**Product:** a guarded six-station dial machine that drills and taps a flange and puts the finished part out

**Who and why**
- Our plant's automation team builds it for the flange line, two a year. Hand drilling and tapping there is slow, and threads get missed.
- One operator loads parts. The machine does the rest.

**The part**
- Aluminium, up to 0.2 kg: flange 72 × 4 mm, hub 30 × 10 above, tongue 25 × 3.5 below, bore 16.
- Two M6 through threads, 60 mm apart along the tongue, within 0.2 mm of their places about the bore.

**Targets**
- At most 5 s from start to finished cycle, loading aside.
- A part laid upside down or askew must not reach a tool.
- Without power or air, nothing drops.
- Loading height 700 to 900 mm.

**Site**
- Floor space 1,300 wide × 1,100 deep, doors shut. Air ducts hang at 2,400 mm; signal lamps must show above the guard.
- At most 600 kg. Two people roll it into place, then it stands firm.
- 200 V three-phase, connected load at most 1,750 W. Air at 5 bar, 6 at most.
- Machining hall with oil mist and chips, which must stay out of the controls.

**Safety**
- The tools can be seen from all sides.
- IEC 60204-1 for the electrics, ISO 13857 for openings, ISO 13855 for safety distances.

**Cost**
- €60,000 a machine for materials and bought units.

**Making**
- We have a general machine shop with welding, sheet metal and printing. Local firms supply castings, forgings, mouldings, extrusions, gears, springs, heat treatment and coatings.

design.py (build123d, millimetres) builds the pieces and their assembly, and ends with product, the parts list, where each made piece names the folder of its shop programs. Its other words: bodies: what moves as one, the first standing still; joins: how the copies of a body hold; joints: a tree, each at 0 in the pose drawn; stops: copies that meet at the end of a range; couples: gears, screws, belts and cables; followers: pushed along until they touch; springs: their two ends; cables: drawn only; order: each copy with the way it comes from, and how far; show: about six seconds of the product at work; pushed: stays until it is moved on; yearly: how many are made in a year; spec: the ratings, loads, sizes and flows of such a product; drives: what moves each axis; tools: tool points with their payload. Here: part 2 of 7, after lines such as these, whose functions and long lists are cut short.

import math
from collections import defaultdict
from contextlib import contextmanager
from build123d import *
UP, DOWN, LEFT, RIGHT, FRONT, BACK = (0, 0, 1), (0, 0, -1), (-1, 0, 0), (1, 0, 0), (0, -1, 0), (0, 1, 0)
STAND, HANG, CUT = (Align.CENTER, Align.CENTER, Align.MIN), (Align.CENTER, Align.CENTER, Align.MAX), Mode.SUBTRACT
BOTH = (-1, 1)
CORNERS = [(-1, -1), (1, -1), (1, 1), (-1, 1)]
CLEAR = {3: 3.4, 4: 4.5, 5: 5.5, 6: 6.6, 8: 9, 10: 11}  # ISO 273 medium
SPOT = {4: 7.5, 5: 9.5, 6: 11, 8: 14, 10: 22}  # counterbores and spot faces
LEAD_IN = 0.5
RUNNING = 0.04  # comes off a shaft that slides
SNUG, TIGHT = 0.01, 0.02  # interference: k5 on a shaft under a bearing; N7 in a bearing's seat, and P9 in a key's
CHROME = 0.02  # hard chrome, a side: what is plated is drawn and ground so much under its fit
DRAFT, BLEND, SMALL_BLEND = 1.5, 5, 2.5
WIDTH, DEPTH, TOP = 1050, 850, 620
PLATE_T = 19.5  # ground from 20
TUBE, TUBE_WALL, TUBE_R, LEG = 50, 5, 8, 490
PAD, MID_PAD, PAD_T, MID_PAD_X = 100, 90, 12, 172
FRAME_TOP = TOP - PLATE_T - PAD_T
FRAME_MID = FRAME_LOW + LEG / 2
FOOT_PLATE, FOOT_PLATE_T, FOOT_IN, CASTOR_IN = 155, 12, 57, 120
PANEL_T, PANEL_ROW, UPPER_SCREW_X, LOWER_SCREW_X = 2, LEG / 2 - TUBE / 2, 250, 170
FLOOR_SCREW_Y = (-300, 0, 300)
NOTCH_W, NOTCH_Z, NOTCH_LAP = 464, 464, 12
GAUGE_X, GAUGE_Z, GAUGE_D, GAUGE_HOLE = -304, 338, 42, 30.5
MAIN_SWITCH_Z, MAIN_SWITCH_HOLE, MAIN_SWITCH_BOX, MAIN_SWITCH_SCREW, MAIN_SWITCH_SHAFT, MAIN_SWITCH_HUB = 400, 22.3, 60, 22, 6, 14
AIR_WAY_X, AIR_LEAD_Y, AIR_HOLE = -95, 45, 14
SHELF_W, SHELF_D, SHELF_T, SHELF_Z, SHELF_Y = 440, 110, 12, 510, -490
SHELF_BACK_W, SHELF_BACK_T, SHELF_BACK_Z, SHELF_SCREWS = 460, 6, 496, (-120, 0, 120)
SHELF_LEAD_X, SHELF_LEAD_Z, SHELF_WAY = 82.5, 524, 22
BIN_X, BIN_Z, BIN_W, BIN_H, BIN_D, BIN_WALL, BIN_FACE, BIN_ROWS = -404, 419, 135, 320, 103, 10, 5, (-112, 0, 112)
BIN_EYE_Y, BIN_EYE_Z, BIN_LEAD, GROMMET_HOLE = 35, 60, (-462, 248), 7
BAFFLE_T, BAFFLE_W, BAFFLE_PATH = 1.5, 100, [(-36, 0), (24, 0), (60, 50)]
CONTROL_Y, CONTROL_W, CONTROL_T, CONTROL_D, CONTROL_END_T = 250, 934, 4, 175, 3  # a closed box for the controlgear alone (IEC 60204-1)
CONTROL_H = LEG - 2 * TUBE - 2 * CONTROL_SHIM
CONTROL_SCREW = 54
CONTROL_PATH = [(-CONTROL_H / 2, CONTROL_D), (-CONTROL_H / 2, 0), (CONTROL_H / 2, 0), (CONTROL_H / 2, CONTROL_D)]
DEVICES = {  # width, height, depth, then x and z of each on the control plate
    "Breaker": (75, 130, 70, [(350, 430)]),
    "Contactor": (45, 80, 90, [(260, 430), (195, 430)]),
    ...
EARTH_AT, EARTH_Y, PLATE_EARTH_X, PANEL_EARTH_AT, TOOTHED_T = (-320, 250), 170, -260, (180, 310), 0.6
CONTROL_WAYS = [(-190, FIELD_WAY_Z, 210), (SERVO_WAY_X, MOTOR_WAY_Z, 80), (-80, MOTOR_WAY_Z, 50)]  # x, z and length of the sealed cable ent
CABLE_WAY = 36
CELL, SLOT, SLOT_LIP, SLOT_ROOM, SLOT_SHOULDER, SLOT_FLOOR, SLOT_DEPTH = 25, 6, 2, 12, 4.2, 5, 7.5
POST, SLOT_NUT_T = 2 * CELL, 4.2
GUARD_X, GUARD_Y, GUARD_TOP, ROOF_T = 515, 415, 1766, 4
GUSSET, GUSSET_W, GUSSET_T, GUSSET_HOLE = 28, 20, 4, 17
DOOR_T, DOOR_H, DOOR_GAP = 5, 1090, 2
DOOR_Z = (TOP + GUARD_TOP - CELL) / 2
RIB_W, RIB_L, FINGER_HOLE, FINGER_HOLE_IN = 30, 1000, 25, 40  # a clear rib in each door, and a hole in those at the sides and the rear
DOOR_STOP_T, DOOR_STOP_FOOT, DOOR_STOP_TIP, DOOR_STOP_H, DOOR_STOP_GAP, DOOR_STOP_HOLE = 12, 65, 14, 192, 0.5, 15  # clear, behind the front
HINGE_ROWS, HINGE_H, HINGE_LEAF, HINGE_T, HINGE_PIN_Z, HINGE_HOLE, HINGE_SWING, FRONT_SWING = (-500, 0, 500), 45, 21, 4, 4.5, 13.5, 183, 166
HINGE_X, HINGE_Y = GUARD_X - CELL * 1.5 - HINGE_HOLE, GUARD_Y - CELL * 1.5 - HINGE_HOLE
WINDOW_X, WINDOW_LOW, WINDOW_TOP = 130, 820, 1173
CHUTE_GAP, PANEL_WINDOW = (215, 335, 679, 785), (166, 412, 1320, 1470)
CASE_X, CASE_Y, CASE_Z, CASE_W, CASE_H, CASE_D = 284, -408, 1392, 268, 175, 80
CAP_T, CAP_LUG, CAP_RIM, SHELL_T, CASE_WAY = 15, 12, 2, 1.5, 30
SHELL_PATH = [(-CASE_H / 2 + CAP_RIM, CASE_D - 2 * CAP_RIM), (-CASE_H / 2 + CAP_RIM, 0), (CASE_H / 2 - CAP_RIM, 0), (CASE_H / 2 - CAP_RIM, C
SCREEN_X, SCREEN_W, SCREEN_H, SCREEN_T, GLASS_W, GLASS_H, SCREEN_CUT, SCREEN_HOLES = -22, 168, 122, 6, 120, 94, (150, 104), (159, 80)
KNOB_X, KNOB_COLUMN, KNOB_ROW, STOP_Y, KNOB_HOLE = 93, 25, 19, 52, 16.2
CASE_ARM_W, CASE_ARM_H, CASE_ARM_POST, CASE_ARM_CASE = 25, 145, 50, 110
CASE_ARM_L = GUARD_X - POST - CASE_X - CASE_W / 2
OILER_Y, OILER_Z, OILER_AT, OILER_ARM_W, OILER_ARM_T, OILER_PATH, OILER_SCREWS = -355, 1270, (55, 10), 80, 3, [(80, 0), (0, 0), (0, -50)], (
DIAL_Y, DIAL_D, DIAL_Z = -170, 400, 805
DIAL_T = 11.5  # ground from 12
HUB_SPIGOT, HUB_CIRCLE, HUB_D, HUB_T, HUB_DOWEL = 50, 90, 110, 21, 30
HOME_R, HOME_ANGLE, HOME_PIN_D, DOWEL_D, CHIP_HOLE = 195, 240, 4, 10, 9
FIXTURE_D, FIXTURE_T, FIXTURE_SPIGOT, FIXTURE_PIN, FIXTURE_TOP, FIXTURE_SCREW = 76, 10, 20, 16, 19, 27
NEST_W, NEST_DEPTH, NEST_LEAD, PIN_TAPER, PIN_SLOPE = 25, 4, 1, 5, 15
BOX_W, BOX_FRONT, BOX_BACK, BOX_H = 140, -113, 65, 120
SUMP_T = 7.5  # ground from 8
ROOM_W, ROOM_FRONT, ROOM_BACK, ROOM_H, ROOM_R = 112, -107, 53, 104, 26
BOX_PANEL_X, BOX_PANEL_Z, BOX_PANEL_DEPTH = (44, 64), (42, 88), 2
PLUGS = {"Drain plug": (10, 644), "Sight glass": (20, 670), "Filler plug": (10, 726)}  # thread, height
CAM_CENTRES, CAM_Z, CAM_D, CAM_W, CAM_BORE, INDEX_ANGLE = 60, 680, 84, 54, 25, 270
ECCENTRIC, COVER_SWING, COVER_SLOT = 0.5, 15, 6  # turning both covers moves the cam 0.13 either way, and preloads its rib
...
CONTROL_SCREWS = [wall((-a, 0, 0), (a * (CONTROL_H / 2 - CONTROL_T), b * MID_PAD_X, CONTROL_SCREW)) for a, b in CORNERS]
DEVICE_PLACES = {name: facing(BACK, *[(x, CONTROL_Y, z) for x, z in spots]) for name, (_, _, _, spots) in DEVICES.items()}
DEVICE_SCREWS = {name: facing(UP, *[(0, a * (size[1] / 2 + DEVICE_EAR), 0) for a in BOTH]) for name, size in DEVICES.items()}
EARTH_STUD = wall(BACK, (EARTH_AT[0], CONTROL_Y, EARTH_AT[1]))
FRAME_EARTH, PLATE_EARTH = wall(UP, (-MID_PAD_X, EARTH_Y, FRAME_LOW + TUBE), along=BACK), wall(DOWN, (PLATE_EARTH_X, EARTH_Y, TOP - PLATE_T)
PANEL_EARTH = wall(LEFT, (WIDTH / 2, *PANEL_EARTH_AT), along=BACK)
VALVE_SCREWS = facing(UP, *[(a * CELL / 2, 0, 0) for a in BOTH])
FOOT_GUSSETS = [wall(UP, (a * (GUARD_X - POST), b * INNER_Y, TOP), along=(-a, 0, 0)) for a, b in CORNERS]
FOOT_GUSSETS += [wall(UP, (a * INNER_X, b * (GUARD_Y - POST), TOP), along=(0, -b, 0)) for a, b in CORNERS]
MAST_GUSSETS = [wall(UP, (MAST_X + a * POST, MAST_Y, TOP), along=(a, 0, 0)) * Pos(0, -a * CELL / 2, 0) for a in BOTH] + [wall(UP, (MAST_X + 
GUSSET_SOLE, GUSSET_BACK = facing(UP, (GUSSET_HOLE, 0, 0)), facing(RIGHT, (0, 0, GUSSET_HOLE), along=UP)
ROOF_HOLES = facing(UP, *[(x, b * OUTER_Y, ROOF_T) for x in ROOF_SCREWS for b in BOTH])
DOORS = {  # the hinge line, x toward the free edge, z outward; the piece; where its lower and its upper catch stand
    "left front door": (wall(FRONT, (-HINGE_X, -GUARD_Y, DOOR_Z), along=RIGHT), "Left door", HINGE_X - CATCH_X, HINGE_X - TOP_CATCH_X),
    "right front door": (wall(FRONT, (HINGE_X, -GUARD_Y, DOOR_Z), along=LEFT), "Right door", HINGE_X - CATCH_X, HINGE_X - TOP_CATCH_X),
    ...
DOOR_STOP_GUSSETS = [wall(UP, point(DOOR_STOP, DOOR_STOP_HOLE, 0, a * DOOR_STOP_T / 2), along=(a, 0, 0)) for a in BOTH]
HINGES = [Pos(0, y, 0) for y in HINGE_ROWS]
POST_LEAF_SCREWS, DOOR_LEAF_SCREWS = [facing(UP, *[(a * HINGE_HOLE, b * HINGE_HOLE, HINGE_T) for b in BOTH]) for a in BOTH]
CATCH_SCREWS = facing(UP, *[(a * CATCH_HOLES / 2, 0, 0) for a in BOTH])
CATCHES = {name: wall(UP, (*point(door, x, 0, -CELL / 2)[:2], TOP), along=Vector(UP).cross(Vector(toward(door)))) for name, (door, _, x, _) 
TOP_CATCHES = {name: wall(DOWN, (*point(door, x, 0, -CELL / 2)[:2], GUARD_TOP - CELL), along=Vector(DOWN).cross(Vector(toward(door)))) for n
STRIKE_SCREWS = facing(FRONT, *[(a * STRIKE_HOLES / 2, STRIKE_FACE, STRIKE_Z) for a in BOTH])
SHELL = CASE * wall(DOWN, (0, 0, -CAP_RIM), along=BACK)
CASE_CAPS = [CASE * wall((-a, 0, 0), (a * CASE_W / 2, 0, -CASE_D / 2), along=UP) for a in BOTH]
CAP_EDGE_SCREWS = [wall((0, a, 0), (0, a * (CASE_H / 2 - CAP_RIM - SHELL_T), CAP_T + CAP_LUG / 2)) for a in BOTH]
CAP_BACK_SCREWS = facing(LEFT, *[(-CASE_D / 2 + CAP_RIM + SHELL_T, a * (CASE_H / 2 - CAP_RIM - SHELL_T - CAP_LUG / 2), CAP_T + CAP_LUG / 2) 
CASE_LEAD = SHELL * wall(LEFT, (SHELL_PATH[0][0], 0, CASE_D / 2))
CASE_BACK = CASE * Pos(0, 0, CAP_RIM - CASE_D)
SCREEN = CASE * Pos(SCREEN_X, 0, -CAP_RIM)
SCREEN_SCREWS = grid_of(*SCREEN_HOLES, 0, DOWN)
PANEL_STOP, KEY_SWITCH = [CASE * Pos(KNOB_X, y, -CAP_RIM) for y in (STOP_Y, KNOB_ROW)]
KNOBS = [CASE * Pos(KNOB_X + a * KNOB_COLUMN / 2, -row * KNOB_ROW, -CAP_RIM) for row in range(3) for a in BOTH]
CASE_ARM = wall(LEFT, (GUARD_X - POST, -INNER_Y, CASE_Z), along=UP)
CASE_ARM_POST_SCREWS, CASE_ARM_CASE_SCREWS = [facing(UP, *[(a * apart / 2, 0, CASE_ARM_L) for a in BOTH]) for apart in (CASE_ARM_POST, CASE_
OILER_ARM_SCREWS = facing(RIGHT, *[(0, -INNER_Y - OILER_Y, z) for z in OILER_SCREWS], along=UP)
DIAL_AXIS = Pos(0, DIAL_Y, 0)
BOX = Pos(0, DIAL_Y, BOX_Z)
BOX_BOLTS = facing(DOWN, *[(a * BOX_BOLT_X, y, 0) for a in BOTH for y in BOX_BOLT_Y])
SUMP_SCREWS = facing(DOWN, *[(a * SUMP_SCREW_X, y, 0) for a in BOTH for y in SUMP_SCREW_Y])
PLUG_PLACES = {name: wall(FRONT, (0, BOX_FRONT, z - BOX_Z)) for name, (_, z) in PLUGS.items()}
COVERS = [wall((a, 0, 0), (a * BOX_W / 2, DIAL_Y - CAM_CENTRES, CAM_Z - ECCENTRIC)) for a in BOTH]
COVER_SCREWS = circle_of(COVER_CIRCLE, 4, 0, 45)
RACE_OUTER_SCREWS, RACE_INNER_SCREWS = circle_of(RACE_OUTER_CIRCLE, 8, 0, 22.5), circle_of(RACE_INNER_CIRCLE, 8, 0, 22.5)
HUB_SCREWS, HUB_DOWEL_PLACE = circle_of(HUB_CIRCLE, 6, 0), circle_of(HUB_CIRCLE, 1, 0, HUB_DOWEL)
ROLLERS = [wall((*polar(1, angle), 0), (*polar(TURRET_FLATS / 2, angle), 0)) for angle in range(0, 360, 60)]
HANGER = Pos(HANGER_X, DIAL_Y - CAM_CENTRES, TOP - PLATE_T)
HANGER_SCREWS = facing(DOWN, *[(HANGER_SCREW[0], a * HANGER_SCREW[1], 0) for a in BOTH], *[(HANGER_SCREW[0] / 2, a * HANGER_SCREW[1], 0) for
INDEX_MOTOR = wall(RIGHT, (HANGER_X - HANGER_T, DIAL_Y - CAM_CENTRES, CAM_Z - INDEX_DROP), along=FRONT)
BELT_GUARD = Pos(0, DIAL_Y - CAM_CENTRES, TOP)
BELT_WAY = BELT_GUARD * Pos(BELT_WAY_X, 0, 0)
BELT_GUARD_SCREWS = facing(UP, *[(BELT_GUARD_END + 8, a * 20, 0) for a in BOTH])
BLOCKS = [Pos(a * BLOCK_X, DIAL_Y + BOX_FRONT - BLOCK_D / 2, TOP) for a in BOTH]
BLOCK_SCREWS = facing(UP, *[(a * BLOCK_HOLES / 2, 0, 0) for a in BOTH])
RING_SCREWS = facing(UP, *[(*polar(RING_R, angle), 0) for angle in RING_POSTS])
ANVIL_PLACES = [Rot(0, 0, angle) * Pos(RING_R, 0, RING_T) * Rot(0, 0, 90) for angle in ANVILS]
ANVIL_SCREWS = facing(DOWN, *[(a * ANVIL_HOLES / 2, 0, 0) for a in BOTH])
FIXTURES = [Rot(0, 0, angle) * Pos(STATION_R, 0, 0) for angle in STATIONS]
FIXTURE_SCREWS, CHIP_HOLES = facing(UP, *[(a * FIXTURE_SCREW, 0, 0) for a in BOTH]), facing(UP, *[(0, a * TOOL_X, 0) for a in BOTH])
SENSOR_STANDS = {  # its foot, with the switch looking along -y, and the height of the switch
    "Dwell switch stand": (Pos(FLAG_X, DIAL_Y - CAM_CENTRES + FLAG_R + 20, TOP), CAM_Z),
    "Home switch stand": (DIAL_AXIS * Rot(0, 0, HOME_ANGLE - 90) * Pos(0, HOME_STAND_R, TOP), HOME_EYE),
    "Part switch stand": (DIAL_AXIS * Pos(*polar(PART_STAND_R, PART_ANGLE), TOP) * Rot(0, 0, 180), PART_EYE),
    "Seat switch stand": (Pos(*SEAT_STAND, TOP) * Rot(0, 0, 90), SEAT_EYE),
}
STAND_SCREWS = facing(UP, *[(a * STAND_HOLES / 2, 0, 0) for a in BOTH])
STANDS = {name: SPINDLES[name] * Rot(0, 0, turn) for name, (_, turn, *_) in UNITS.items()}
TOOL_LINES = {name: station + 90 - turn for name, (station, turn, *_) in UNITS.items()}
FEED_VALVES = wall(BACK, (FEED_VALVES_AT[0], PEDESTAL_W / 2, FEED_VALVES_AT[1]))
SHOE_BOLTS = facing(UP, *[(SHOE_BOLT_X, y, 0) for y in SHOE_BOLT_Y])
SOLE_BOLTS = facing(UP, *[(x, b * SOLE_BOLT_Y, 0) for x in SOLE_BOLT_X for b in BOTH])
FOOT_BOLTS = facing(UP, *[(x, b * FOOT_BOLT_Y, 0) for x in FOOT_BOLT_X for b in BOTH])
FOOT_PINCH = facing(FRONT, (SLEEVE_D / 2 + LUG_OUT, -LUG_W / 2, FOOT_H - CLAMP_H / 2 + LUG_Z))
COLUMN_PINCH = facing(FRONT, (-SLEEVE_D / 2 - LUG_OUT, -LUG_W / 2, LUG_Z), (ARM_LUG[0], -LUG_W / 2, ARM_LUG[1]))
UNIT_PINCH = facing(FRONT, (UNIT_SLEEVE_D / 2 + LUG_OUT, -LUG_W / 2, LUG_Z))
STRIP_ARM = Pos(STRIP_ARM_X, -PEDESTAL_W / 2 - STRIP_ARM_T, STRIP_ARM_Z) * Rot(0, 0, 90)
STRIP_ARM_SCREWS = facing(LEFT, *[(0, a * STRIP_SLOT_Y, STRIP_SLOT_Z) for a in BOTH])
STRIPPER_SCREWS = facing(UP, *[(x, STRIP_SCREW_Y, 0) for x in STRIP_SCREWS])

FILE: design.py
LEAD_PIN = wall(BACK, (0, LEAD_HUB / 2, LEAD_PIN_Z))
MOTOR_SCREWS = circle_of(MOTOR_CIRCLE, 4, 0, 45)
SKIRT_SCREWS = facing(DOWN, *[(a * HOOD_SCREW_X, y, 0) for a in BOTH for y in SKIRT_SCREW_Y])
HOOD_PLUG_PLACE = wall(LEFT, (-HOOD_REAR_W / 2, *HOOD_PLUG))
KEEPER_SCREWS = facing(UP, *[(a * (DRIVE_BEARING[1] / 2 + 6), 0, BELT_PLATE_T) for a in BOTH])
STANDOFFS = facing(UP, *[(a * HOOD_SCREW_X, STANDOFF_Y, 0) for a in BOTH])
HEAD_SCREWS = facing(DOWN, *[(*polar(HEAD_CIRCLE / 2, angle), 0) for angle in (55, 125, 235, 305)])
NECK_SCREWS = [wall((0, a, 0), (0, a * QUILL_ROD / 2, (NECK_TOP + HEAD_TOP) / 2)) for a in BOTH]
COLLAR_SCREW = facing(RIGHT, (SPINDLE_D / 2 + 5, 0, 5.5))
GREASE_PLUG = wall((*polar(1, GREASE_ANGLE), 0), (*polar(HEAD_D / 2 - 1, GREASE_ANGLE), GEAR_FLOOR + GEAR_HUB + GEAR_W / 2))
NOSE_SCREW = facing(LEFT, (-NOSE_D / 2, 0, NOSE_LOW + SHANK_L - TAP_SQUARE_L / 2))
GEAR_Z, PINION_TOP = GEAR_FLOOR + GEAR_HUB + GEAR_W / 2, GEAR_FLOOR + 2 * GEAR_HUB + GEAR_W

TRACK = wall(FRONT, (TRACK_X, MAST_Y - CELL, TRACK_Z))
TRACK_MAST_SCREWS = within(Pos(MAST_X - TRACK_X, 0, 0), [place * Rot(0, 0, 90) for place in grid_of(*TRACK_MAST, 0)])
TABLE = TRACK * Pos(TRAVERSE / 2, 0, TRACK_T + TABLE_Z)
SADDLE = TRACK * Pos(DROP_X - TRACK_X, 0, TRACK_T + TABLE_Z)
SADDLE_LIFT_SCREWS = facing(UP, *[(0, z - TRACK_Z, 0) for z in LIFT_SCREWS])
LIFTER = SADDLE * Pos(0, 0, SADDLE_T)
TRAVERSE_PORTS = facing(RIGHT, *[(TRACK_L / 2, y, 18) for y in (14, -14)], along=FRONT)
LIFT_PORTS = facing(RIGHT, *[(LIFT_W / 2, y, 10) for y in (50, 36)], along=BACK)
WRIST = Pos(DROP_X, PICK_Y, LIFT_LOW)
WRIST_SCREWS, GRIPPER_SCREWS = facing(DOWN, *[(a * WRIST_SCREW[0], WRIST_SCREW[1], 0) for a in BOTH]), facing(UP, *[(a * GRIPPER_SCREW, 0, 0) for a in BOTH])
JAWS = [WRIST * Pos(0, 0, -WRIST_T - GRIPPER_H) * Rot(0, 0, turn) * Pos(JAW_OPEN, 0, 0) for turn in (180, 0)]
FINGER_SCREWS = facing(RIGHT, *[(0, a * FINGER_HOLES / 2, -JAW_H / 2) for a in BOTH])
MAST_VALVES, REGULATOR = wall(RIGHT, (MAST_X + POST, MAST_Y, VALVES_Z)), wall(FRONT, (MAST_X - CELL / 2, MAST_Y - CELL, REGULATOR_Z))
REGULATOR_SCREWS = facing(UP, (0, 0, 0), (0, -20, 0), along=BACK)
CHUTE = Pos(DROP_X, CHUTE_Y, CHUTE_Z) * Rot(CHUTE_SLOPE, 0, 0)
GUIDE_HOLES = {a: facing((a, 0, 0), *[(a * CHUTE_W / 2, y, GUIDE_Z) for y in GUIDE_SCREWS]) for a in BOTH}
CHUTE_END_HOLES = [wall((a, 0, 0), (a * CHUTE_W / 2, CHUTE_END_T / 2 - CHUTE_L, z)) for a in BOTH for z in CHUTE_END_SCREWS]
SILL_HOLES = [wall((a, 0, 0), (a * CHUTE_W / 2, *SILL_SCREW)) for a in BOTH]
RUNWAY_HOLES = facing(UP, *[(0, y, 0) for y in RUNWAY_SCREWS])
GATE = wall(FRONT, (DROP_X, GATE_Y, TOP))
GATE_GUSSETS = [wall(UP, (DROP_X + a * GATE_FOOT, GATE_Y, TOP), along=BACK) for a in BOTH]
PROP = Pos(DROP_X - CHUTE_W / 2, PROP_Y, TOP)
PROP_SCREWS = facing(UP, *[(PROP_SCREW[0], a * PROP_SCREW[1], 0) for a in BOTH])


# ---------------------------------------------------------------- cabinet

def tube_section(length=TUBE, width=TUBE, thickness=TUBE_WALL, radius=TUBE_R):
    with BuildSketch() as sketch:
        RectangleRounded(length, width, radius)
        RectangleRounded(length - 2 * thickness, width - 2 * thickness, radius - thickness, mode=CUT)
    return sketch.sketch


def frame_tube(length, holes):
    """Square tube with M5 threads, each through one wall."""
    with BuildPart() as tube:
        extrude(tube_section(), amount=length / 2, both=True)
        drilled(5, TUBE_WALL, holes)
    return tube.part


def make_leg():
    return frame_tube(LEG, facing(FRONT, *[(0, -TUBE / 2, z) for z in PANEL_ROWS]) + facing(LEFT, *[(-TUBE / 2, 0, z) for z in PANEL_ROWS]))


def make_long_rail():
    return frame_tube(WIDTH - 2 * TUBE, facing(RIGHT, *[(TUBE / 2, 0, a * z) for a in BOTH for z in (LOWER_SCREW_X, UPPER_SCREW_X)]))


def make_side_rail():
    return frame_tube(DEPTH - 2 * TUBE, facing(RIGHT, (TUBE / 2, 0, 0)))


def make_cross_rail():
    with BuildPart() as rail:
        add(frame_tube(DEPTH - 2 * TUBE, facing(RIGHT, (TUBE / 2, 0, CONTROL_Y - CONTROL_T + CONTROL_SCREW)) + facing(LEFT, *[(-TUBE / 2, 0, y) for y in FLOOR_SCREW_Y])))
        drilled(4, TUBE_WALL, facing(RIGHT, (TUBE / 2, 0, EARTH_Y)))
    return rail.part


def make_corner_pad():
    with BuildPart() as pad:
        extrude(rounded(0, PAD, 0, PAD, TUBE_R), amount=PAD_T)
        drilled(8, PAD_T, CORNER_PAD_SCREW)
    return pad.part


def make_middle_pad():
    with BuildPart() as pad:
        extrude(rounded(-MID_PAD / 2, MID_PAD / 2, -TUBE / 2, TUBE / 2, 2), amount=PAD_T)
        drilled(8, PAD_T, MID_PAD_SCREW)
    return pad.part


def make_foot_plate():
    with BuildPart() as plate:
        extrude(rounded(4, FOOT_PLATE, 4, FOOT_PLATE, 3), amount=FOOT_PLATE_T)
        drilled(6, FOOT_PLATE_T, CASTOR_SCREWS)
        drilled(12, FOOT_PLATE_T, facing(DOWN, (FOOT_IN, FOOT_IN, 0)))
    return plate.part


def make_top_plate():
    """z = 0 is its face. Its threads are blind, so that no oil runs through."""
    face = Pos(0, 0, TOP)
    threads = {
        4: within([*CATCHES.values()], CATCH_SCREWS) + [PLATE_EARTH],
        5: within(FOOT_GUSSETS + MAST_GUSSETS + GATE_GUSSETS + DOOR_STOP_GUSSETS, GUSSET_SOLE) + within(BLOCKS, BLOCK_SCREWS) + within([foot for foot, _ in SENSOR_STANDS.values()], STAND_SCREWS) + within(PROP, PROP_SCREWS) + within(BELT_GUARD, BELT_GUARD_SCREWS),
        8: within(DIAL_AXIS * face, RING_SCREWS) + within([stand * Pos(PEDESTAL_X, 0, TOP) for stand in STANDS.values()], SOLE_BOLTS),
    }
    with BuildPart() as plate:
        with BuildSketch():
            RectangleRounded(WIDTH, DEPTH, 3)
            with Locations(*PLATE_WAYS.values()):
                Circle(CABLE_WAY / 2, mode=CUT)
            with Locations(point(BELT_WAY)[:2]):  # the index belt passes
                RectangleRounded(BELT_WAY_W, BELT_WAY_L, 6, mode=CUT)
        extrude(amount=-PLATE_T)
        countersunk(8, PLATE_T, seen_from(face, PLATE_SCREWS))
        countersunk(8, PLATE_T, within(Pos(0, DIAL_Y, -PLATE_T), BOX_BOLTS) + facing(DOWN, (*BLOW_AT, -PLATE_T)))
        tapped(4, 9, seen_from(face, threads[4]))
        tapped(5, 13, seen_from(face, threads[5]))
        tapped(8, 13, seen_from(face, threads[8]))
        tapped(6, 13, seen_from(face, within(HANGER, HANGER_SCREWS)))
    return plate.part


def make_front_panel():
    with BuildPart() as panel:
        extrude(rounded(-WIDTH / 2 - PANEL_T, WIDTH / 2 + PANEL_T, -LEG / 2, LEG / 2, 3), amount=PANEL_T)
        extrude(rounded(-NOTCH_W / 2, NOTCH_W / 2, NOTCH_Z - FRAME_MID, LEG, 2), amount=PANEL_T, mode=CUT)
        cleared(5, PANEL_T, LONG_PANEL_SCREWS + seen_from(FRONT_WALL, within(BIN, raised(BIN_BACK_SCREWS, -BIN_FACE))))
        drilled(GAUGE_HOLE, PANEL_T, facing(UP, (GAUGE_X, GAUGE_Z - FRAME_MID, PANEL_T)))
        drilled(GROMMET_HOLE, PANEL_T, seen_from(FRONT_WALL, [GROMMET]))
    return panel.part


def make_rear_panel():
    """Without vents, as it closes the control box against oil mist."""
    with BuildPart() as panel:
        extrude(rounded(-WIDTH / 2 - PANEL_T, WIDTH / 2 + PANEL_T, -LEG / 2, LEG / 2, 3), amount=PANEL_T)
        cleared(5, PANEL_T, LONG_PANEL_SCREWS)
    return panel.part


def make_side_panel():
    with BuildPart() as panel:
        extrude(rounded(-DEPTH / 2, DEPTH / 2, -LEG / 2, LEG / 2, 3), amount=PANEL_T)
        cleared(5, PANEL_T, SIDE_PANEL_SCREWS)
    return panel.part


def make_inlet_panel():
    with BuildPart() as panel:
        add(make_side_panel())
        drilled(KNOB_HOLE, PANEL_T, seen_from(SIDE_WALLS[1], [MAINS_INLET]))
        drilled(MAIN_SWITCH_HOLE, PANEL_T, seen_from(SIDE_WALLS[1], [MAIN_HANDLE]))
        drilled(AIR_HOLE, PANEL_T, seen_from(SIDE_WALLS[1], AIR_WAYS))
        cleared(5, PANEL_T, seen_from(SIDE_WALLS[1], within(AIR_UNIT, AIR_SCREWS)))
        cleared(4, PANEL_T, seen_from(SIDE_WALLS[1], [PANEL_EARTH]))
    return panel.part


def make_floor_panel():
    """Closes the cabinet from below, between the foot plates."""
    with BuildPart() as panel:
        with BuildSketch() as shape:
            Rectangle(WIDTH - 2 * TUBE_R, DEPTH - 2 * TUBE_R)
            with GridLocations(WIDTH, DEPTH, 2, 2):
                Rectangle(2 * FOOT_PLATE + 16, 2 * FOOT_PLATE + 16, mode=CUT)
            fillet(shape.vertices(), 3)
        extrude(amount=PANEL_T)
        cleared(5, PANEL_T, FLOOR_SCREWS)
    return panel.part


def make_control_plate():
    """Back, roof and floor of the control box; the devices hang inside."""
    threads = [place for name in DEVICES for place in within(DEVICE_PLACES[name], DEVICE_SCREWS[name])]
    with BuildPart() as plate:
        extrude(bent_section(CONTROL_PATH, CONTROL_T), amount=CONTROL_W / 2, both=True)
        cleared(6, CONTROL_T, CONTROL_SCREWS)  # wide for their M5 screws, as the rails are welded
        drilled(4, CONTROL_T, seen_from(CONTROL, threads + [EARTH_STUD]))
        with BuildSketch():
            for x, z, length in CONTROL_WAYS:
                with Locations((z - FRAME_MID, x)):
                    SlotOverall(length, CABLE_WAY, rotation=90)
        extrude(amount=CONTROL_T, mode=CUT)
    return plate.part


def make_control_end():
    """Welded on the end of the control plate, whose bends it follows."""
    with BuildPart() as end:
        with BuildSketch() as shape:
            Rectangle(CONTROL_D, CONTROL_H, align=(Align.MIN, Align.CENTER))
            fillet(shape.vertices().group_by(Axis.X)[0], bend_radius(CONTROL_T) + CONTROL_T)
        extrude(amount=CONTROL_END_T)
    return end.part


def make_control_inlet_end():
    """Carries the main switch and the mains lead's gland."""
    outside = MAIN_SWITCH * Pos(0, 0, CONTROL_END_T)
    with BuildPart() as end:
        add(make_control_end())
        drilled(KNOB_HOLE, CONTROL_END_T, seen_from(CONTROL_ENDS[1], [CONTROL_INLET]))
        drilled(MAIN_SWITCH_HUB, CONTROL_END_T, seen_from(CONTROL_ENDS[1], [outside]))
        cleared(4, CONTROL_END_T, seen_from(CONTROL_ENDS[1], within(outside, MAIN_SWITCH_SCREWS)))
    return end.part


def make_shelf_back():
    level = SHELF_Z - SHELF_T / 2
    with BuildPart() as plate:
        extrude(rounded(-SHELF_BACK_W / 2, SHELF_BACK_W / 2, SHELF_BACK_Z - level - 2, FRAME_TOP - level, 2), amount=SHELF_BACK_T)
        cleared(5, SHELF_BACK_T, SHELF_BACK_SCREWS + SHELF_EDGE_SCREWS)
        drilled(SHELF_WAY, SHELF_BACK_T, seen_from(SHELF_BACK, [SHELF_LEAD]))
    return plate.part


def make_notch_cover():
    """Stands behind the slot under the shelf, and keeps hands out of the cabinet."""
    level = SHELF_Z - SHELF_T / 2
    with BuildPart() as cover:
        extrude(rounded(-NOTCH_W / 2 - NOTCH_LAP, NOTCH_W / 2 + NOTCH_LAP, NOTCH_Z - NOTCH_LAP - level, SHELF_T / 2 + 1, 2), amount=-PANEL_T)
        cleared(5, PANEL_T, raised(SHELF_EDGE_SCREWS, PANEL_T))
    return cover.part


def make_shelf():
    with BuildPart() as shelf:
        extrude(rounded(-SHELF_W / 2, SHELF_W / 2, -SHELF_D, 0, 2), amount=-SHELF_T)
        tapped(5, 16, seen_from(SHELF, within(SHELF_BACK, raised(SHELF_EDGE_SCREWS, -SHELF_BACK_T))))
        cleared(4, SHELF_T, seen_from(SHELF, within(BUTTON_BOXES, raised(BUTTON_BOX_SCREWS, SHELF_T))))
    return shelf.part

def bin_face(size, holes):
    with BuildPart() as face:
        Box(BIN_W, BIN_H, BIN_FACE, align=STAND)
        cleared(size, BIN_FACE, holes)
    return face.part


def make_bin_back():
    return bin_face(5, BIN_BACK_SCREWS)


def make_bin_front():
    return bin_face(4, BIN_FRONT_SCREWS)


def bin_side(eye):
    """x runs from the box's back to its front."""
    with BuildPart() as side:
        block(BIN_FACE, BIN_D - BIN_FACE, -BIN_H / 2, BIN_H / 2, -BIN_WALL / 2, BIN_WALL / 2)
        tapped(4, 13, facing(RIGHT, *[(BIN_D - BIN_FACE, y, 0) for y in BIN_ROWS]))
        if eye:
            drilled(4, BIN_WALL, facing(UP, (BIN_EYE_Z, BIN_EYE_Y, BIN_WALL / 2)))
    return side.part


def make_bin_left_side():
    return bin_side(True)


def make_bin_right_side():
    return bin_side(False)


def bin_end(slot):
    with BuildPart() as end:
        Box(BIN_W - 2 * BIN_WALL, BIN_D - 2 * BIN_FACE, BIN_FACE, align=HANG)
        if slot:  # takes rejected parts
            extrude(rounded(-40, 40, -22, 22, 4), amount=-BIN_FACE, mode=CUT)
    return end.part


def make_bin_lid():
    return bin_end(True)


def make_bin_floor():
    return bin_end(False)


def make_bin_baffle():
    with BuildPart() as baffle:
        extrude(bent_section(BAFFLE_PATH, BAFFLE_T), amount=BAFFLE_W / 2, both=True)
        cleared(5, BAFFLE_T, facing(DOWN, (0, 0, 0)))
    return baffle.part


# ---------------------------------------------------------------- guard

def profile_corners(columns, rows):
    """The outline of a T-slot profile of so many cells, and that of its hollow."""
    half = [(SLOT / 2, 0), (SLOT / 2, SLOT_LIP), (SLOT_ROOM / 2, SLOT_LIP), (SLOT_ROOM / 2, SLOT_SHOULDER), (SLOT_FLOOR / 2, SLOT_DEPTH)]
    slot, corners = [(-u, v) for u, v in half] + half[::-1], []
    for k, (along, across) in enumerate([(columns, rows), (rows, columns)] * 2):
        side = [(1 - along * CELL / 2, 0), *[((cell - (along - 1) / 2) * CELL + u, v) for cell in range(along) for u, v in slot], (along * CELL / 2 - 1, 0)]
        corners += [(round(p.X, 3), round(p.Y, 3)) for p in (Vector(u, v - across * CELL / 2).rotate(Axis.Z, 90 * k) for u, v in side)]
    x, y = (columns * CELL / 2 - SLOT_DEPTH - 2.5, rows * CELL / 2 - SLOT_DEPTH - 2.5) if rows > 1 else (4, 9)
    return corners, [(a * x, b * y) for a, b in CORNERS]


def profile(columns, rows, length):
    corners, hollow = profile_corners(columns, rows)
    with BuildPart() as bar:
        with BuildSketch():
            Polygon(*corners, align=None)
            Polygon(*hollow, align=None, mode=CUT)
        extrude(amount=length)
    return bar.part


def make_guard_post():
    return profile(2, 2, GUARD_TOP - TOP)


def make_long_guard_rail():
    return profile(2, 1, 2 * (GUARD_X - POST))


def make_short_guard_rail():
    return profile(2, 1, 2 * (GUARD_Y - POST))


def make_roof():
    with BuildPart() as roof:
        extrude(rounded(-GUARD_X, GUARD_X, -GUARD_Y, GUARD_Y, 3), amount=ROOF_T)
        cleared(5, ROOF_T, ROOF_HOLES)
    return roof.part


def door_pane(name, width, openings=()):
    frame, _, catch, _ = DOORS[name]
    with BuildPart() as door:
        extrude(rounded(DOOR_GAP, width, -DOOR_H / 2, DOOR_H / 2, 3), amount=-DOOR_T)
        for opening in openings:
            extrude(rounded(*opening, 6), amount=-DOOR_T, mode=CUT)
        cleared(4, DOOR_T, within(HINGES, raised(DOOR_LEAF_SCREWS, -HINGE_T)))
        cleared(4, DOOR_T, seen_from(frame, within([CATCHES[name], TOP_CATCHES[name]], raised(STRIKE_SCREWS, DOOR_T))))
        if not openings:  # a finger pulls it off its magnets
            drilled(FINGER_HOLE, DOOR_T, facing(UP, (catch - FINGER_HOLE_IN, 0, 0)))
    return door.part


def make_left_door():
    return door_pane("left front door", HINGE_X - DOOR_GAP / 2, [(HINGE_X - WINDOW_X, HINGE_X + WINDOW_X, WINDOW_LOW - DOOR_Z, WINDOW_TOP - DOOR_Z)])


def make_right_door():
    """Its y points down. Openings for loading, the chute and the operator panel."""
    openings = [(-WINDOW_X, WINDOW_X, WINDOW_LOW, WINDOW_TOP), CHUTE_GAP, PANEL_WINDOW]
    return door_pane("right front door", HINGE_X - DOOR_GAP / 2, [(HINGE_X - x0, HINGE_X - x1, DOOR_Z - z0, DOOR_Z - z1) for x0, x1, z0, z1 in openings])


def make_side_door():
    return door_pane("left side door", 2 * HINGE_Y - DOOR_GAP)


def make_rear_door():
    return door_pane("left rear door", HINGE_X - DOOR_GAP / 2)


def make_door_rib():
    """Cemented on edge inside a door: from catch to catch, or in a front door beside the loading window."""
    with BuildPart() as rib:
        extrude(rounded(-RIB_W / 2, RIB_W / 2, -RIB_L / 2, RIB_L / 2, 3), amount=DOOR_T / 2, both=True)
    return rib.part


def make_door_stop():
    """Stands on edge behind both front doors, up to the window's sill, so that a lean can't press them toward the dial."""
    with BuildPart() as stop:
        with BuildSketch() as shape:
            Polygon((0, 0), (DOOR_STOP_FOOT, 0), (DOOR_STOP_FOOT, GUSSET), (DOOR_STOP_TIP, DOOR_STOP_H), (0, DOOR_STOP_H), align=None)
            fillet(shape.vertices(), 3)
        extrude(amount=DOOR_STOP_T / 2, both=True)
        cleared(5, DOOR_STOP_T, facing(UP, (DOOR_STOP_HOLE, GUSSET_HOLE, DOOR_STOP_T / 2)))
    return stop.part


def make_operator_shell():
    with BuildPart() as shell:
        extrude(bent_section(SHELL_PATH, SHELL_T), amount=CASE_W / 2 - CAP_T, both=True)
        window = seen_from(SHELL, [SCREEN])[0].position.Y
        extrude(rounded(-SCREEN_CUT[1] / 2, SCREEN_CUT[1] / 2, window - SCREEN_CUT[0] / 2, window + SCREEN_CUT[0] / 2, 2), amount=SHELL_T, mode=CUT)
        cleared(4, SHELL_T, seen_from(SHELL, raised(within(CASE_CAPS, CAP_EDGE_SCREWS) + within(SCREEN, SCREEN_SCREWS), SHELL_T)))
        drilled(KNOB_HOLE, SHELL_T, seen_from(SHELL, [PANEL_STOP, KEY_SWITCH, *KNOBS]))
        drilled(CASE_WAY, SHELL_T, seen_from(SHELL, [CASE_LEAD]))
    return shell.part


def make_operator_back():
    with BuildPart() as back:
        Box(CASE_W - 2 * CAP_T, CASE_H - 2 * (CAP_RIM + SHELL_T) - 0.6, SHELL_T, align=STAND)
        cleared(4, SHELL_T, seen_from(CASE_BACK, raised(within(CASE_CAPS, CAP_BACK_SCREWS), SHELL_T)))
    return back.part


def operator_cap(hung):
    x, y = CASE_D / 2 - CAP_RIM - SHELL_T, CASE_H / 2 - CAP_RIM - SHELL_T
    with BuildPart() as cap:
        extrude(rounded(-CASE_D / 2, CASE_D / 2, -CASE_H / 2, CASE_H / 2, 5), amount=CAP_T)
        for a in BOTH:
            extrude(rounded(-x, x, a * y, a * (y - CAP_LUG), 2, CAP_T), amount=CAP_LUG)
        tapped(4, 10, CAP_BACK_SCREWS)
        drilled(4, CAP_LUG, CAP_EDGE_SCREWS)
        if hung:
            cleared(5, CAP_T, seen_from(CASE_CAPS[1], within(CASE_ARM, raised(CASE_ARM_CASE_SCREWS, CAP_T))))
    return cap.part


def make_operator_left_cap():
    return operator_cap(False)


def make_operator_right_cap():
    return operator_cap(True)


def make_operator_arm():
    with BuildPart() as arm:
        Box(CASE_ARM_H, CASE_ARM_W, CASE_ARM_L, align=STAND)
        counterbored(5, CASE_ARM_L, CASE_ARM_L - 24, CASE_ARM_POST_SCREWS)
        tapped(5, 14, CASE_ARM_CASE_SCREWS)
    return arm.part


def make_oiler_bracket():
    with BuildPart() as bracket:
        extrude(bent_section(OILER_PATH, OILER_ARM_T), amount=OILER_ARM_W / 2, both=True)
        drilled(KNOB_HOLE, OILER_ARM_T, facing(UP, (*OILER_AT, 0)))
        cleared(5, OILER_ARM_T, raised(OILER_ARM_SCREWS, OILER_ARM_T))
    return bracket.part


# ---------------------------------------------------------------- indexer and dial

def indexer_room():
    """The cast hollow, open at the bottom."""
    lean = ROOM_H * math.tan(math.radians(DRAFT))
    with BuildPart() as room:
        loft([rounded(-ROOM_W / 2 + by, ROOM_W / 2 - by, ROOM_FRONT + by, ROOM_BACK - by, ROOM_R - by, z) for by, z in ((0, 0), (lean, ROOM_H))], ruled=True)
        fillet(room.edges().group_by(Axis.Z)[-1], 4)
    return room.part


def make_indexer_housing():
    seat = BOX_H - RACE_SEAT
    with BuildPart() as housing:
        block(-BOX_W / 2, BOX_W / 2, BOX_FRONT, BOX_BACK, 0, BOX_H)
        add(indexer_room(), mode=CUT)
        bore(RACE_D, seat, BOX_H)
        disc(RACE_MID + 3, seat - 2, seat, CUT)
        bore(OUTPUT_SEAL[1], seat - 2 - OUTPUT_SEAL[2], seat - 2)
        disc(OUTPUT_SEAL[0] + 4, ROOM_H - 1, seat, CUT)
        tapped(5, 8, raised(RACE_OUTER_SCREWS, seat))
        with Locations(*seen_from(BOX, COVERS)):
            bore(COVER_SPIGOT, -22, 0)
        tapped(5, 10, seen_from(BOX, within(COVERS, COVER_SCREWS)))
        tapped(8, 20, BOX_BOLTS)
        tapped(5, 10, SUMP_SCREWS)
        for name, (thread, _) in PLUGS.items():
            drilled(thread, 12, [PLUG_PLACES[name]])
        for a in BOTH:
            extrude(rounded(*[a * x for x in BOX_PANEL_X], *BOX_PANEL_Z, 4, -BOX_FRONT, Plane.XZ), amount=-BOX_PANEL_DEPTH, mode=CUT)
    return housing.part


def make_sump_plate():
    with BuildPart() as plate:
        block(-BOX_W / 2, BOX_W / 2, BOX_FRONT, BOX_BACK, -SUMP_T, 0)
        cleared(8, SUMP_T, raised(BOX_BOLTS, SUMP_T))
        countersunk(5, SUMP_T, raised(SUMP_SCREWS, SUMP_T))
    return plate.part


def make_bearing_cover():
    """z = 0 is the housing's side; a shim lies between. Bearing and seal sit off the spigot's centre, and the screws in arcs."""
    back = TAPER_BACK - BOX_W / 2
    low, seal = back - TAPER_CUP, COVER_T - INPUT_SEAL[2]
    with BuildPart() as cover:
        revolve(half_section([(COVER_SPIGOT - RUNNING, low, SHIM_T), (COVER_D, SHIM_T, COVER_T)]), Axis.Z)
        revolve(ring_groove(COVER_SPIGOT - RUNNING, 2, COVER_RING), Axis.Z, mode=CUT)
        with Locations((0, ECCENTRIC)):
            bore(TAPER_D - TIGHT, back, low)
            disc(42, back, back + 3, CUT)
            disc(COVER_WAY, low, COVER_T, CUT)
            bore(INPUT_SEAL[1], seal, COVER_T)
        with BuildSketch():
            for angle in range(45, 360, 90):
                SlotArc(Edge.make_circle(COVER_CIRCLE / 2, start_angle=angle - COVER_SWING, end_angle=angle + COVER_SWING), COVER_SLOT)
        extrude(amount=COVER_T, dir=UP, mode=CUT)
    return cover.part


def make_cover_shim():
    """Its thickness is chosen at assembly, and sets the preload of the taper bearings."""
    with BuildPart() as shim:
        disc(COVER_D, 0, SHIM_T)
        disc(COVER_SPIGOT + 0.4, 0, SHIM_T, CUT)
        cleared(5, SHIM_T, raised(COVER_SCREWS, SHIM_T))
    return shim.part


def make_input_shaft():
    """M25 x 1.5 either side of the cam, for its lock nuts."""
    shoulder = INPUT_SHOULDER
    with BuildPart() as shaft:
        revolve(half_section([(INPUT_D + SNUG, INPUT_LEFT, -shoulder), (23, -shoulder, -INPUT_THREAD), (CAM_BORE, -INPUT_THREAD, INPUT_THREAD), (23, INPUT_THREAD, shoulder), (INPUT_D + SNUG, shoulder, INPUT_RIGHT)]), Axis.Z)
        extrude(keyseat(CAM_BORE, 8, 25, 0), amount=8, mode=CUT)
        extrude(keyseat(INPUT_D, 6, 20, INDEX_PULLEY_X + PULLEY_L / 2), amount=6, mode=CUT)
    return shaft.part


def make_output_shaft():
    """z = 0 is the dial's underside."""
    level = DIAL_Z - DIAL_T
    race, turret = RACE_Z - level, CAM_Z + TURRET_H / 2 - level
    low = turret - TURRET_H + 0.5
    with BuildPart() as shaft:
        revolve(half_section([(TURRET_BORE + TIGHT, low, turret), (OUTPUT_SEAL[0], turret, race), (RACE_BORE, race, race + RACE_H), (RACE_MID - 5, race + RACE_H, -HUB_T), (HUB_D, -HUB_T, 0), (HUB_SPIGOT - RUNNING / 2, 0, DIAL_T - 1)]), Axis.Z)
        extrude(Rot(0, 0, 90) * keyseat(TURRET_BORE, 5, 20, turret - TURRET_H / 2), amount=5, mode=CUT)
        counterbored(5, -race - RACE_H, 8, RACE_INNER_SCREWS)
        drilled(8, HUB_T, HUB_SCREWS)
        drilled(DOWEL_D, HUB_T, HUB_DOWEL_PLACE)
        tapped(6, 14, facing(UP, (0, 0, DIAL_T - 1)) + facing(DOWN, (0, 0, low)))
    return shaft.part


def make_turret():
    """Pressed on its shaft, so that the key has no play; the followers' ground studs are pressed into reamed seats."""
    with BuildPart() as turret:
        with BuildSketch():
            Circle(TURRET_D / 2)
            RegularPolygon(TURRET_FLATS / 2, 6, major_radius=False, rotation=30, mode=Mode.INTERSECT)
            Circle(TURRET_BORE / 2, mode=CUT)
        extrude(amount=TURRET_H / 2, both=True)
        with Locations(Rot(0, 0, 90)):
            keyway(TURRET_BORE, 5, -TURRET_H, TURRET_H)
        drilled(ROLLER_STUD, ROLLER_STUD_L + 0.5, ROLLERS)
        drilled(ROLLER_STUD - 0.2, ROLLER_STUD_L + 1.5, ROLLERS, blind=True)
    return turret.part


def make_dwell_flag():
    with BuildPart() as flag:
        with BuildSketch():
            Circle(FLAG_R)
            Polygon((0, 0), polar(2 * FLAG_R, 135 + 10), polar(2 * FLAG_R, 225 - 10), align=None, mode=Mode.INTERSECT)
            Circle(FLAG_HUB / 2)
            Circle(INPUT_D / 2, mode=CUT)
        extrude(amount=FLAG_T / 2, both=True)
        drilled(5, FLAG_HUB / 2, facing(RIGHT, (FLAG_HUB / 2, 0, 0)))
    return flag.part


def make_motor_hanger():
    motor = seen_from(HANGER, [INDEX_MOTOR])[0].position.Z
    with BuildPart() as hanger:
        extrude(bent_section(HANGER_PATH, HANGER_T), amount=HANGER_W / 2, both=True)
        cleared(6, HANGER_T, raised(HANGER_SCREWS, HANGER_T))
        with BuildSketch(Plane.YZ):  # slots, to tighten the belt
            with Locations((0, motor)):
                SlotOverall(46, 38, rotation=90)
                with GridLocations(GEARHEAD_HOLES, GEARHEAD_HOLES, 2, 2):
                    SlotOverall(14, CLEAR[6], rotation=90)
        extrude(amount=-HANGER_T, mode=CUT)
    return hanger.part


def make_belt_guard():
    """Covers the input pulley and the belt's slot; it is open toward the indexer."""
    start = BOX_W / 2 + COVER_T + 0.5
    with BuildPart() as guard:
        for inset, mode in ((0, Mode.ADD), (BELT_GUARD_WALL, CUT)):
            with BuildSketch(Plane.YZ.offset(start)) as arch:
                Rectangle(BELT_GUARD_W - 2 * inset, BELT_GUARD_H - inset, align=(Align.CENTER, Align.MIN))
                fillet(arch.vertices().group_by(Axis.Y)[-1], 30 - inset)
            extrude(amount=BELT_GUARD_END - start - inset, mode=mode)
        extrude(rounded(BELT_GUARD_END - BELT_GUARD_WALL, BELT_GUARD_END + 16, -28, 28, 2), amount=BELT_GUARD_EAR)
        cleared(5, BELT_GUARD_EAR, raised(BELT_GUARD_SCREWS, BELT_GUARD_EAR))
    return guard.part


def make_belt_curb():
    """Sealed into the belt's slot, it keeps oil and chips out of the cabinet."""
    x, y = BELT_WAY_W / 2 - 0.3, BELT_WAY_L / 2 - 0.3
    with BuildPart() as curb:
        extrude(rounded(-x - 2.8, x + 2.8, -y - 0.8, y + 0.8, 4), amount=CURB_H)
        extrude(rounded(-x, x, -y, y, 6), amount=-CURB_SPIGOT)
        extrude(rounded(CURB_WALL - x, x - CURB_WALL, CURB_WALL - y, y - CURB_WALL, 5), amount=CURB_H, both=True, mode=CUT)
    return curb.part


def make_chip_pan():
    with BuildPart() as pan:
        extrude(rounded(-PAN_L / 2, PAN_L / 2, -PAN_W / 2, PAN_W / 2, 8), amount=PAN_H)
        offset(amount=-PAN_WALL, openings=pan.faces().sort_by(Axis.Z)[-1])
    return pan.part


def make_locating_block():
    with BuildPart() as stop:
        Box(BLOCK_W, BLOCK_D, BLOCK_H, align=STAND)
        cleared(5, BLOCK_H, raised(BLOCK_SCREWS, BLOCK_H))
        drilled(6, BLOCK_D, facing(FRONT, (0, -BLOCK_D / 2, BLOCK_H * 0.6)))
    return stop.part


def make_support_ring():
    with BuildPart() as ring:
        disc(RING_D, 0, RING_T)
        disc(RING_BORE, 0, RING_T, CUT)
        cleared(8, RING_T, raised(RING_SCREWS, RING_T))
        cleared(5, RING_T, raised(within(ANVIL_PLACES, ANVIL_SCREWS), RING_T))
    return ring.part


def make_ring_post():
    with BuildPart() as post:
        revolve(half_section([(RING_POST, 0, RING_Z - TOP)], [(POST_BORE, 0, RING_Z - TOP)]), Axis.Z)
    return post.part


def make_backup_block():
    """Each is ground to its measured place, to leave the gap under the dial."""
    with BuildPart() as anvil:
        Box(ANVIL_L, ANVIL_W, DIAL_Z - DIAL_T - ANVIL_GAP - RING_Z - RING_T, align=STAND)
        tapped(5, 11, ANVIL_SCREWS)
    return anvil.part


def make_dial():
    """z = 0 is its face."""
    with BuildPart() as dial:
        disc(DIAL_D, -DIAL_T, 0)
        disc(HUB_SPIGOT, -DIAL_T, 0, CUT)
        countersunk(8, DIAL_T, HUB_SCREWS)
        drilled(DOWEL_D, DIAL_T, HUB_DOWEL_PLACE)
        drilled(FIXTURE_SPIGOT, DIAL_T, FIXTURES)
        drilled(5, DIAL_T, within(FIXTURES, FIXTURE_SCREWS))
        drilled(CHIP_HOLE, DIAL_T, within(FIXTURES, CHIP_HOLES))
        drilled(HOME_PIN_D, DIAL_T, circle_of(2 * HOME_R, 1, 0, HOME_ANGLE))
    return dial.part


def make_dial_cap():
    with BuildPart() as cap:
        revolve(half_section([(66, 0, 15)], lead=1), Axis.Z)
        countersunk(6, 15, facing(UP, (0, 0, 15)))
    return cap.part


def make_fixture():
    # For an aluminium flange 72 x 4 with a hub 30 x 10: its bore goes over the pin, and a tongue 25 x 3.5 under it lies in the nest.
    # The nest is narrower than the hub: a part that is askew or upside down stands 3.5 high, in the seat sensor's beam
    half, floor, tip = NEST_W / 2, FIXTURE_T - NEST_DEPTH, FIXTURE_PIN / 2 - PIN_TAPER * math.tan(math.radians(PIN_SLOPE))
    flank = [(half, floor), (half, FIXTURE_T - NEST_LEAD), (half + NEST_LEAD, FIXTURE_T)]
    with BuildPart() as fixture:
        revolve(half_section([(FIXTURE_SPIGOT - RUNNING / 2, -8, 0), (FIXTURE_D, 0, FIXTURE_T)], lead=1), Axis.Z)
        extrude(outline(flank + [(-x, z) for x, z in flank[::-1]]), amount=FIXTURE_D, both=True, mode=CUT)
        revolve(outline([(0, floor), (FIXTURE_PIN / 2, floor), (FIXTURE_PIN / 2, FIXTURE_TOP - PIN_TAPER), (tip, FIXTURE_TOP), (0, FIXTURE_TOP)]), Axis.Z)
        countersunk(5, FIXTURE_T, raised(FIXTURE_SCREWS, FIXTURE_T))
        drilled(7.5, FIXTURE_T, raised(CHIP_HOLES, FIXTURE_T))
    return fixture.part


def switch_stand(name):
    eye = SENSOR_STANDS[name][1] - TOP
    with BuildPart() as stand:
        with BuildSketch(Plane.XZ) as shape:
            Rectangle(STAND_FOOT, STAND_FOOT_H, align=(Align.CENTER, Align.MIN))
            Rectangle(STAND_W, eye + STAND_CROWN, align=(Align.CENTER, Align.MIN))
            chamfer(shape.vertices().group_by(Axis.Y)[-1], 4)
        extrude(amount=STAND_T / 2, both=True)
        cleared(5, STAND_FOOT_H, raised(STAND_SCREWS, STAND_FOOT_H))
        if name == "Seat switch stand":  # two nuts clamp the sensor at its height
            with BuildSketch(Plane.XZ), Locations((0, eye)):
                SlotOverall(*SEAT_SLOT, rotation=90)
            extrude(amount=STAND_T, both=True, mode=CUT)
        else:
            drilled(8, STAND_T, facing(BACK, (0, STAND_T / 2, eye)))  # M8 x 1
        if name == "Part switch stand":  # carries the nest's nozzle
            tapped(5, 5.5, facing(UP, (0, 0, eye + STAND_CROWN)))
    return stand.part


def make_dwell_switch_stand():
    return switch_stand("Dwell switch stand")


def make_home_switch_stand():
    return switch_stand("Home switch stand")


def make_part_switch_stand():
    return switch_stand("Part switch stand")


def make_seat_switch_stand():
    return switch_stand("Seat switch stand")


def make_blow_post():
    with BuildPart() as post:
        revolve(half_section([(BLOW_D, 0, BLOW_H)]), Axis.Z)
        tapped(8, 18, facing(DOWN, (0, 0, 0)) + facing(UP, (0, 0, BLOW_H)))
    return post.part


# ---------------------------------------------------------------- stands

def make_pedestal_sole():
    with BuildPart() as sole:
        extrude(rounded(-SOLE_L / 2, SOLE_L / 2, -SOLE_W / 2, SOLE_W / 2, 3), amount=PEDESTAL_T)
        cleared(8, PEDESTAL_T, raised(SOLE_BOLTS, PEDESTAL_T))
        disc(40, 0, PEDESTAL_T, CUT)  # vents the weldment
    return sole.part


def make_pedestal_tube():
    with BuildPart() as tube:
        extrude(tube_section(PEDESTAL_L, PEDESTAL_W, PEDESTAL_WALL, PEDESTAL_R), amount=PEDESTAL_H - 2 * PEDESTAL_T)
        drilled(6, PEDESTAL_WALL, seen_from(Pos(PEDESTAL_X, 0, TOP + PEDESTAL_T), within(STRIP_ARM, raised(STRIP_ARM_SCREWS, -STRIP_ARM_T))))
        drilled(6, PEDESTAL_WALL, facing(FRONT, *[(x - PEDESTAL_X, -PEDESTAL_W / 2, SPARE_HOLE_Z - TOP - PEDESTAL_T) for x in SPARE_HOLE_X]))
        drilled(4, PEDESTAL_WALL, seen_from(Pos(PEDESTAL_X, 0, TOP + PEDESTAL_T), within(FEED_VALVES, VALVE_SCREWS)))
    return tube.part


def make_pedestal_top():
    with BuildPart() as top:
        extrude(rounded(-PEDESTAL_L / 2, PEDESTAL_L / 2, -PEDESTAL_W / 2, PEDESTAL_W / 2, PEDESTAL_R), amount=-PEDESTAL_T)
        drilled(10, PEDESTAL_T, within(Pos(-THROAT - PEDESTAL_X, 0, 0), FOOT_BOLTS))
        drilled(8, PEDESTAL_T, within(Pos(-PEDESTAL_X, 0, 0), SHOE_BOLTS))
    return top.part


def pinch_lugs(places):
    """Rounded bosses across the parting, with their draft."""
    with BuildPart(mode=Mode.PRIVATE) as lug:
        with BuildSketch(Plane.XZ):
            Circle(LUG_D / 2)
        extrude(amount=LUG_W / 2, both=True, taper=2 * DRAFT)
        fillet(lug.edges().filter_by(GeomType.CIRCLE).sort_by(SortBy.RADIUS)[:2], SMALL_BLEND)
    return [Pos(place.position.X, 0, place.position.Z) * Rot(0, 180 * (place.position.X < 0), 0) * lug.part for place in places]


def pinch_holes(places):
    drilled(SPOT[8], 12, raised(places, 10))
    cleared(8, LUG_W / 2, places)
    drilled(8, LUG_W, places)


def split_sleeve(side, middle, top):
    """A cross slit frees the upper half of a sleeve, and a second one lets it close."""
    block(side * SLIT_END, side * SLEEVE_D, -SLEEVE_D, SLEEVE_D, middle - SLIT / 2, middle + SLIT / 2, CUT)
    block(side * SLIT_END, side * SLEEVE_D, -SLIT / 2, SLIT / 2, middle, top, CUT)


def foot_casting(stock=0):
    """The foot's outside, parted at y = 0, with stock on its machined underside."""
    with BuildPart() as foot:
        extrude(outline([(FOOT_BACK, -stock - 2), (FOOT_FRONT, -stock - 2), (FOOT_FRONT, FOOT_T), (FOOT_BACK, FOOT_T)]), amount=FOOT_W / 2, both=True, taper=1)
        with Locations(Rot(0, 0, 90)):
            disc(SLEEVE_D, 0, FOOT_H)
        fillet(foot.edges(Select.NEW).filter_by_position(Axis.Z, FOOT_T - 3, FOOT_T), 3)
        add(pinch_lugs(FOOT_PINCH))
        fillet(foot.edges(Select.NEW), SMALL_BLEND)
        extrude(outline([(FOOT_RIB[0], FOOT_T - 4), (-COLUMN_D / 2 - 2, FOOT_T - 4), (-COLUMN_D / 2 - 2, FOOT_RIB[1] + 4)]), amount=6, both=True, taper=2 * DRAFT)
        fillet(foot.edges(Select.NEW), SMALL_BLEND)
        if not stock:
            split(bisect_by=Plane.XY)
    return foot.part


def make_column_foot():
    with BuildPart() as foot:
        add(foot_casting())
        bore(COLUMN_D, 0, FOOT_H)
        counterbored(10, FOOT_T + 1, FOOT_T + 1 - FOOT_SEAT, raised(FOOT_BOLTS, FOOT_T + 1))
        pinch_holes(FOOT_PINCH)
        split_sleeve(1, FOOT_SLIT, FOOT_H)
    return foot.part


def column_clamp_casting():
    with BuildPart() as clamp:
        disc(SLEEVE_D, -CLAMP_H / 2, CLAMP_H / 2)
        with Locations(Rot(0, 90, 90)):
            disc(ARM_D, 0, ARM_SEAM)
        fillet(clamp.edges(Select.NEW), BLEND)
        with Locations(Pos(JACK_X, 0) * Rot(0, 0, 180)):  # rests on the jack screw
            disc(JACK_BOSS, -CLAMP_H / 2, -ARM_D / 4)
        fillet(clamp.edges(Select.NEW), 2)
        add(pinch_lugs(COLUMN_PINCH))
        fillet(clamp.edges(Select.NEW), SMALL_BLEND)
    return clamp.part


def make_column_clamp():
    with BuildPart() as clamp:
        add(column_clamp_casting())
        bore(COLUMN_D, CLAMP_H / 2, -CLAMP_H / 2)
        with Locations(Rot(0, 90, 0)):
            disc(ARM_CORE, 0, ARM_SEAM, CUT)
            bore(SPIGOT_D, ARM_SEAM - SPIGOT_L - 2, ARM_SEAM)
        pinch_holes(COLUMN_PINCH)
        split_sleeve(-1, 0, CLAMP_H)
        block(ARM_SLIT_X - SLIT / 2, ARM_SLIT_X + SLIT / 2, -ARM_D, ARM_D, -ARM_D, ARM_SLIT_Z, CUT)
        block(ARM_SLIT_X, ARM_SEAM, -SLIT / 2, SLIT / 2, -ARM_D, ARM_SLIT_Z, CUT)
    return clamp.part


def unit_clamp_casting():
    with BuildPart() as clamp:
        with Locations(Rot(0, 0, 90)):
            disc(UNIT_SLEEVE_D, -CLAMP_H / 2, CLAMP_H / 2)
        with Locations(Rot(0, -90, 0)):
            disc(ARM_D, 0, THROAT - ARM_SEAM)
        fillet(clamp.edges(Select.NEW), BLEND)
        with Locations(Rot(0, -90, 0)):
            disc(SPIGOT_D - RUNNING, 0, THROAT - ARM_SEAM + SPIGOT_L)
        add(pinch_lugs(UNIT_PINCH))
        fillet(clamp.edges(Select.NEW), SMALL_BLEND)
    return clamp.part

def make_unit_clamp():
    with BuildPart() as clamp:
        add(unit_clamp_casting())
        chamfer(clamp.edges().sort_by(Axis.X)[0], LEAD_IN)
        bore(BARREL_D, -CLAMP_H / 2, CLAMP_H / 2)
        pinch_holes(UNIT_PINCH)
        split_sleeve(1, 0, CLAMP_H)
    return clamp.part


def make_column():
    """70 h7 over its chrome, in bores of 70 H7."""
    with BuildPart() as column:
        revolve(half_section([(COLUMN_D - 2 * CHROME, 0, COLUMN_L)], lead=1), Axis.Z)
    return column.part


def make_column_collar():
    with BuildPart() as collar:
        with BuildSketch() as shape:
            Circle(SLEEVE_D / 2)
            with Locations((JACK_X / 2, 0)):
                SlotCenterToCenter(JACK_X, 22)
            fillet(shape.vertices().filter_by_position(Axis.X, SLEEVE_D / 2 - 5, SLEEVE_D / 2 - 0.1), 7)
        extrude(amount=-COLLAR_T)
        bore(COLUMN_D, 0, -COLLAR_T)
        drilled(6, COLLAR_T, facing(UP, (JACK_X, 0, 0)))
        drilled(8, 12, facing(LEFT, (-SLEEVE_D / 2, 0, -COLLAR_T / 2)))
    return collar.part


def make_stripper_bracket():
    with BuildPart() as bracket:
        extrude(bent_section(STRIP_PATH, STRIP_ARM_T), amount=STRIP_ARM_W / 2, both=True)
        cleared(5, STRIP_ARM_T, STRIPPER_SCREWS)
        with BuildSketch(Plane.YZ):
            with Locations(*[(a * STRIP_SLOT_Y, STRIP_SLOT_Z) for a in BOTH]):
                SlotOverall(54, CLEAR[6], rotation=90)
        extrude(amount=STRIP_ARM_T, mode=CUT)
    return bracket.part


def make_stripper_shoe():
    """Lies on the pedestal, and is milled to its measured place, to leave the gap between stripper and part."""
    with BuildPart() as shoe:
        extrude(rounded(*SHOE, 3), amount=SHOE_T)
        cleared(8, SHOE_T, raised(SHOE_BOLTS, SHOE_T))
    return shoe.part


def jet_window(name):
    return Rot(0, 0, TOOL_LINES[name]) * rounded(*JET_WINDOW, 8.5)


def stripper(name, plane, edge):
    """Keeps the part's tongue in its nest as the tools come out. Two bolts through its shoe take that pull; the oil jets hang in its window."""
    with BuildPart() as plate:
        extrude(rounded(*STRIPPER, 5), amount=-STRIPPER_T)
        ramp = [(edge - math.copysign(RAMP_L, edge), -STRIPPER_T), (edge, -STRIPPER_T), (edge, RAMP_H - STRIPPER_T)]
        extrude(outline(ramp, plane), amount=-STRIPPER[0], both=True, mode=CUT)
        drilled(STRIPPER_HOLE, STRIPPER_T, circle_of(2 * TOOL_X, 2, 0, TOOL_LINES[name]))
        extrude(jet_window(name), amount=-STRIPPER_T, mode=CUT)
        tapped(5, 15, within(Pos(0, 0, -STRIP_ARM_Z) * STRIP_ARM, STRIPPER_SCREWS))
        cleared(8, STRIPPER_T, SHOE_BOLTS)
    return plate.part


def make_drill_stripper():
    return stripper("drill", Plane.XZ, STRIPPER[1])


def make_tap_stripper():
    return stripper("tap", Plane.YZ, STRIPPER[2])
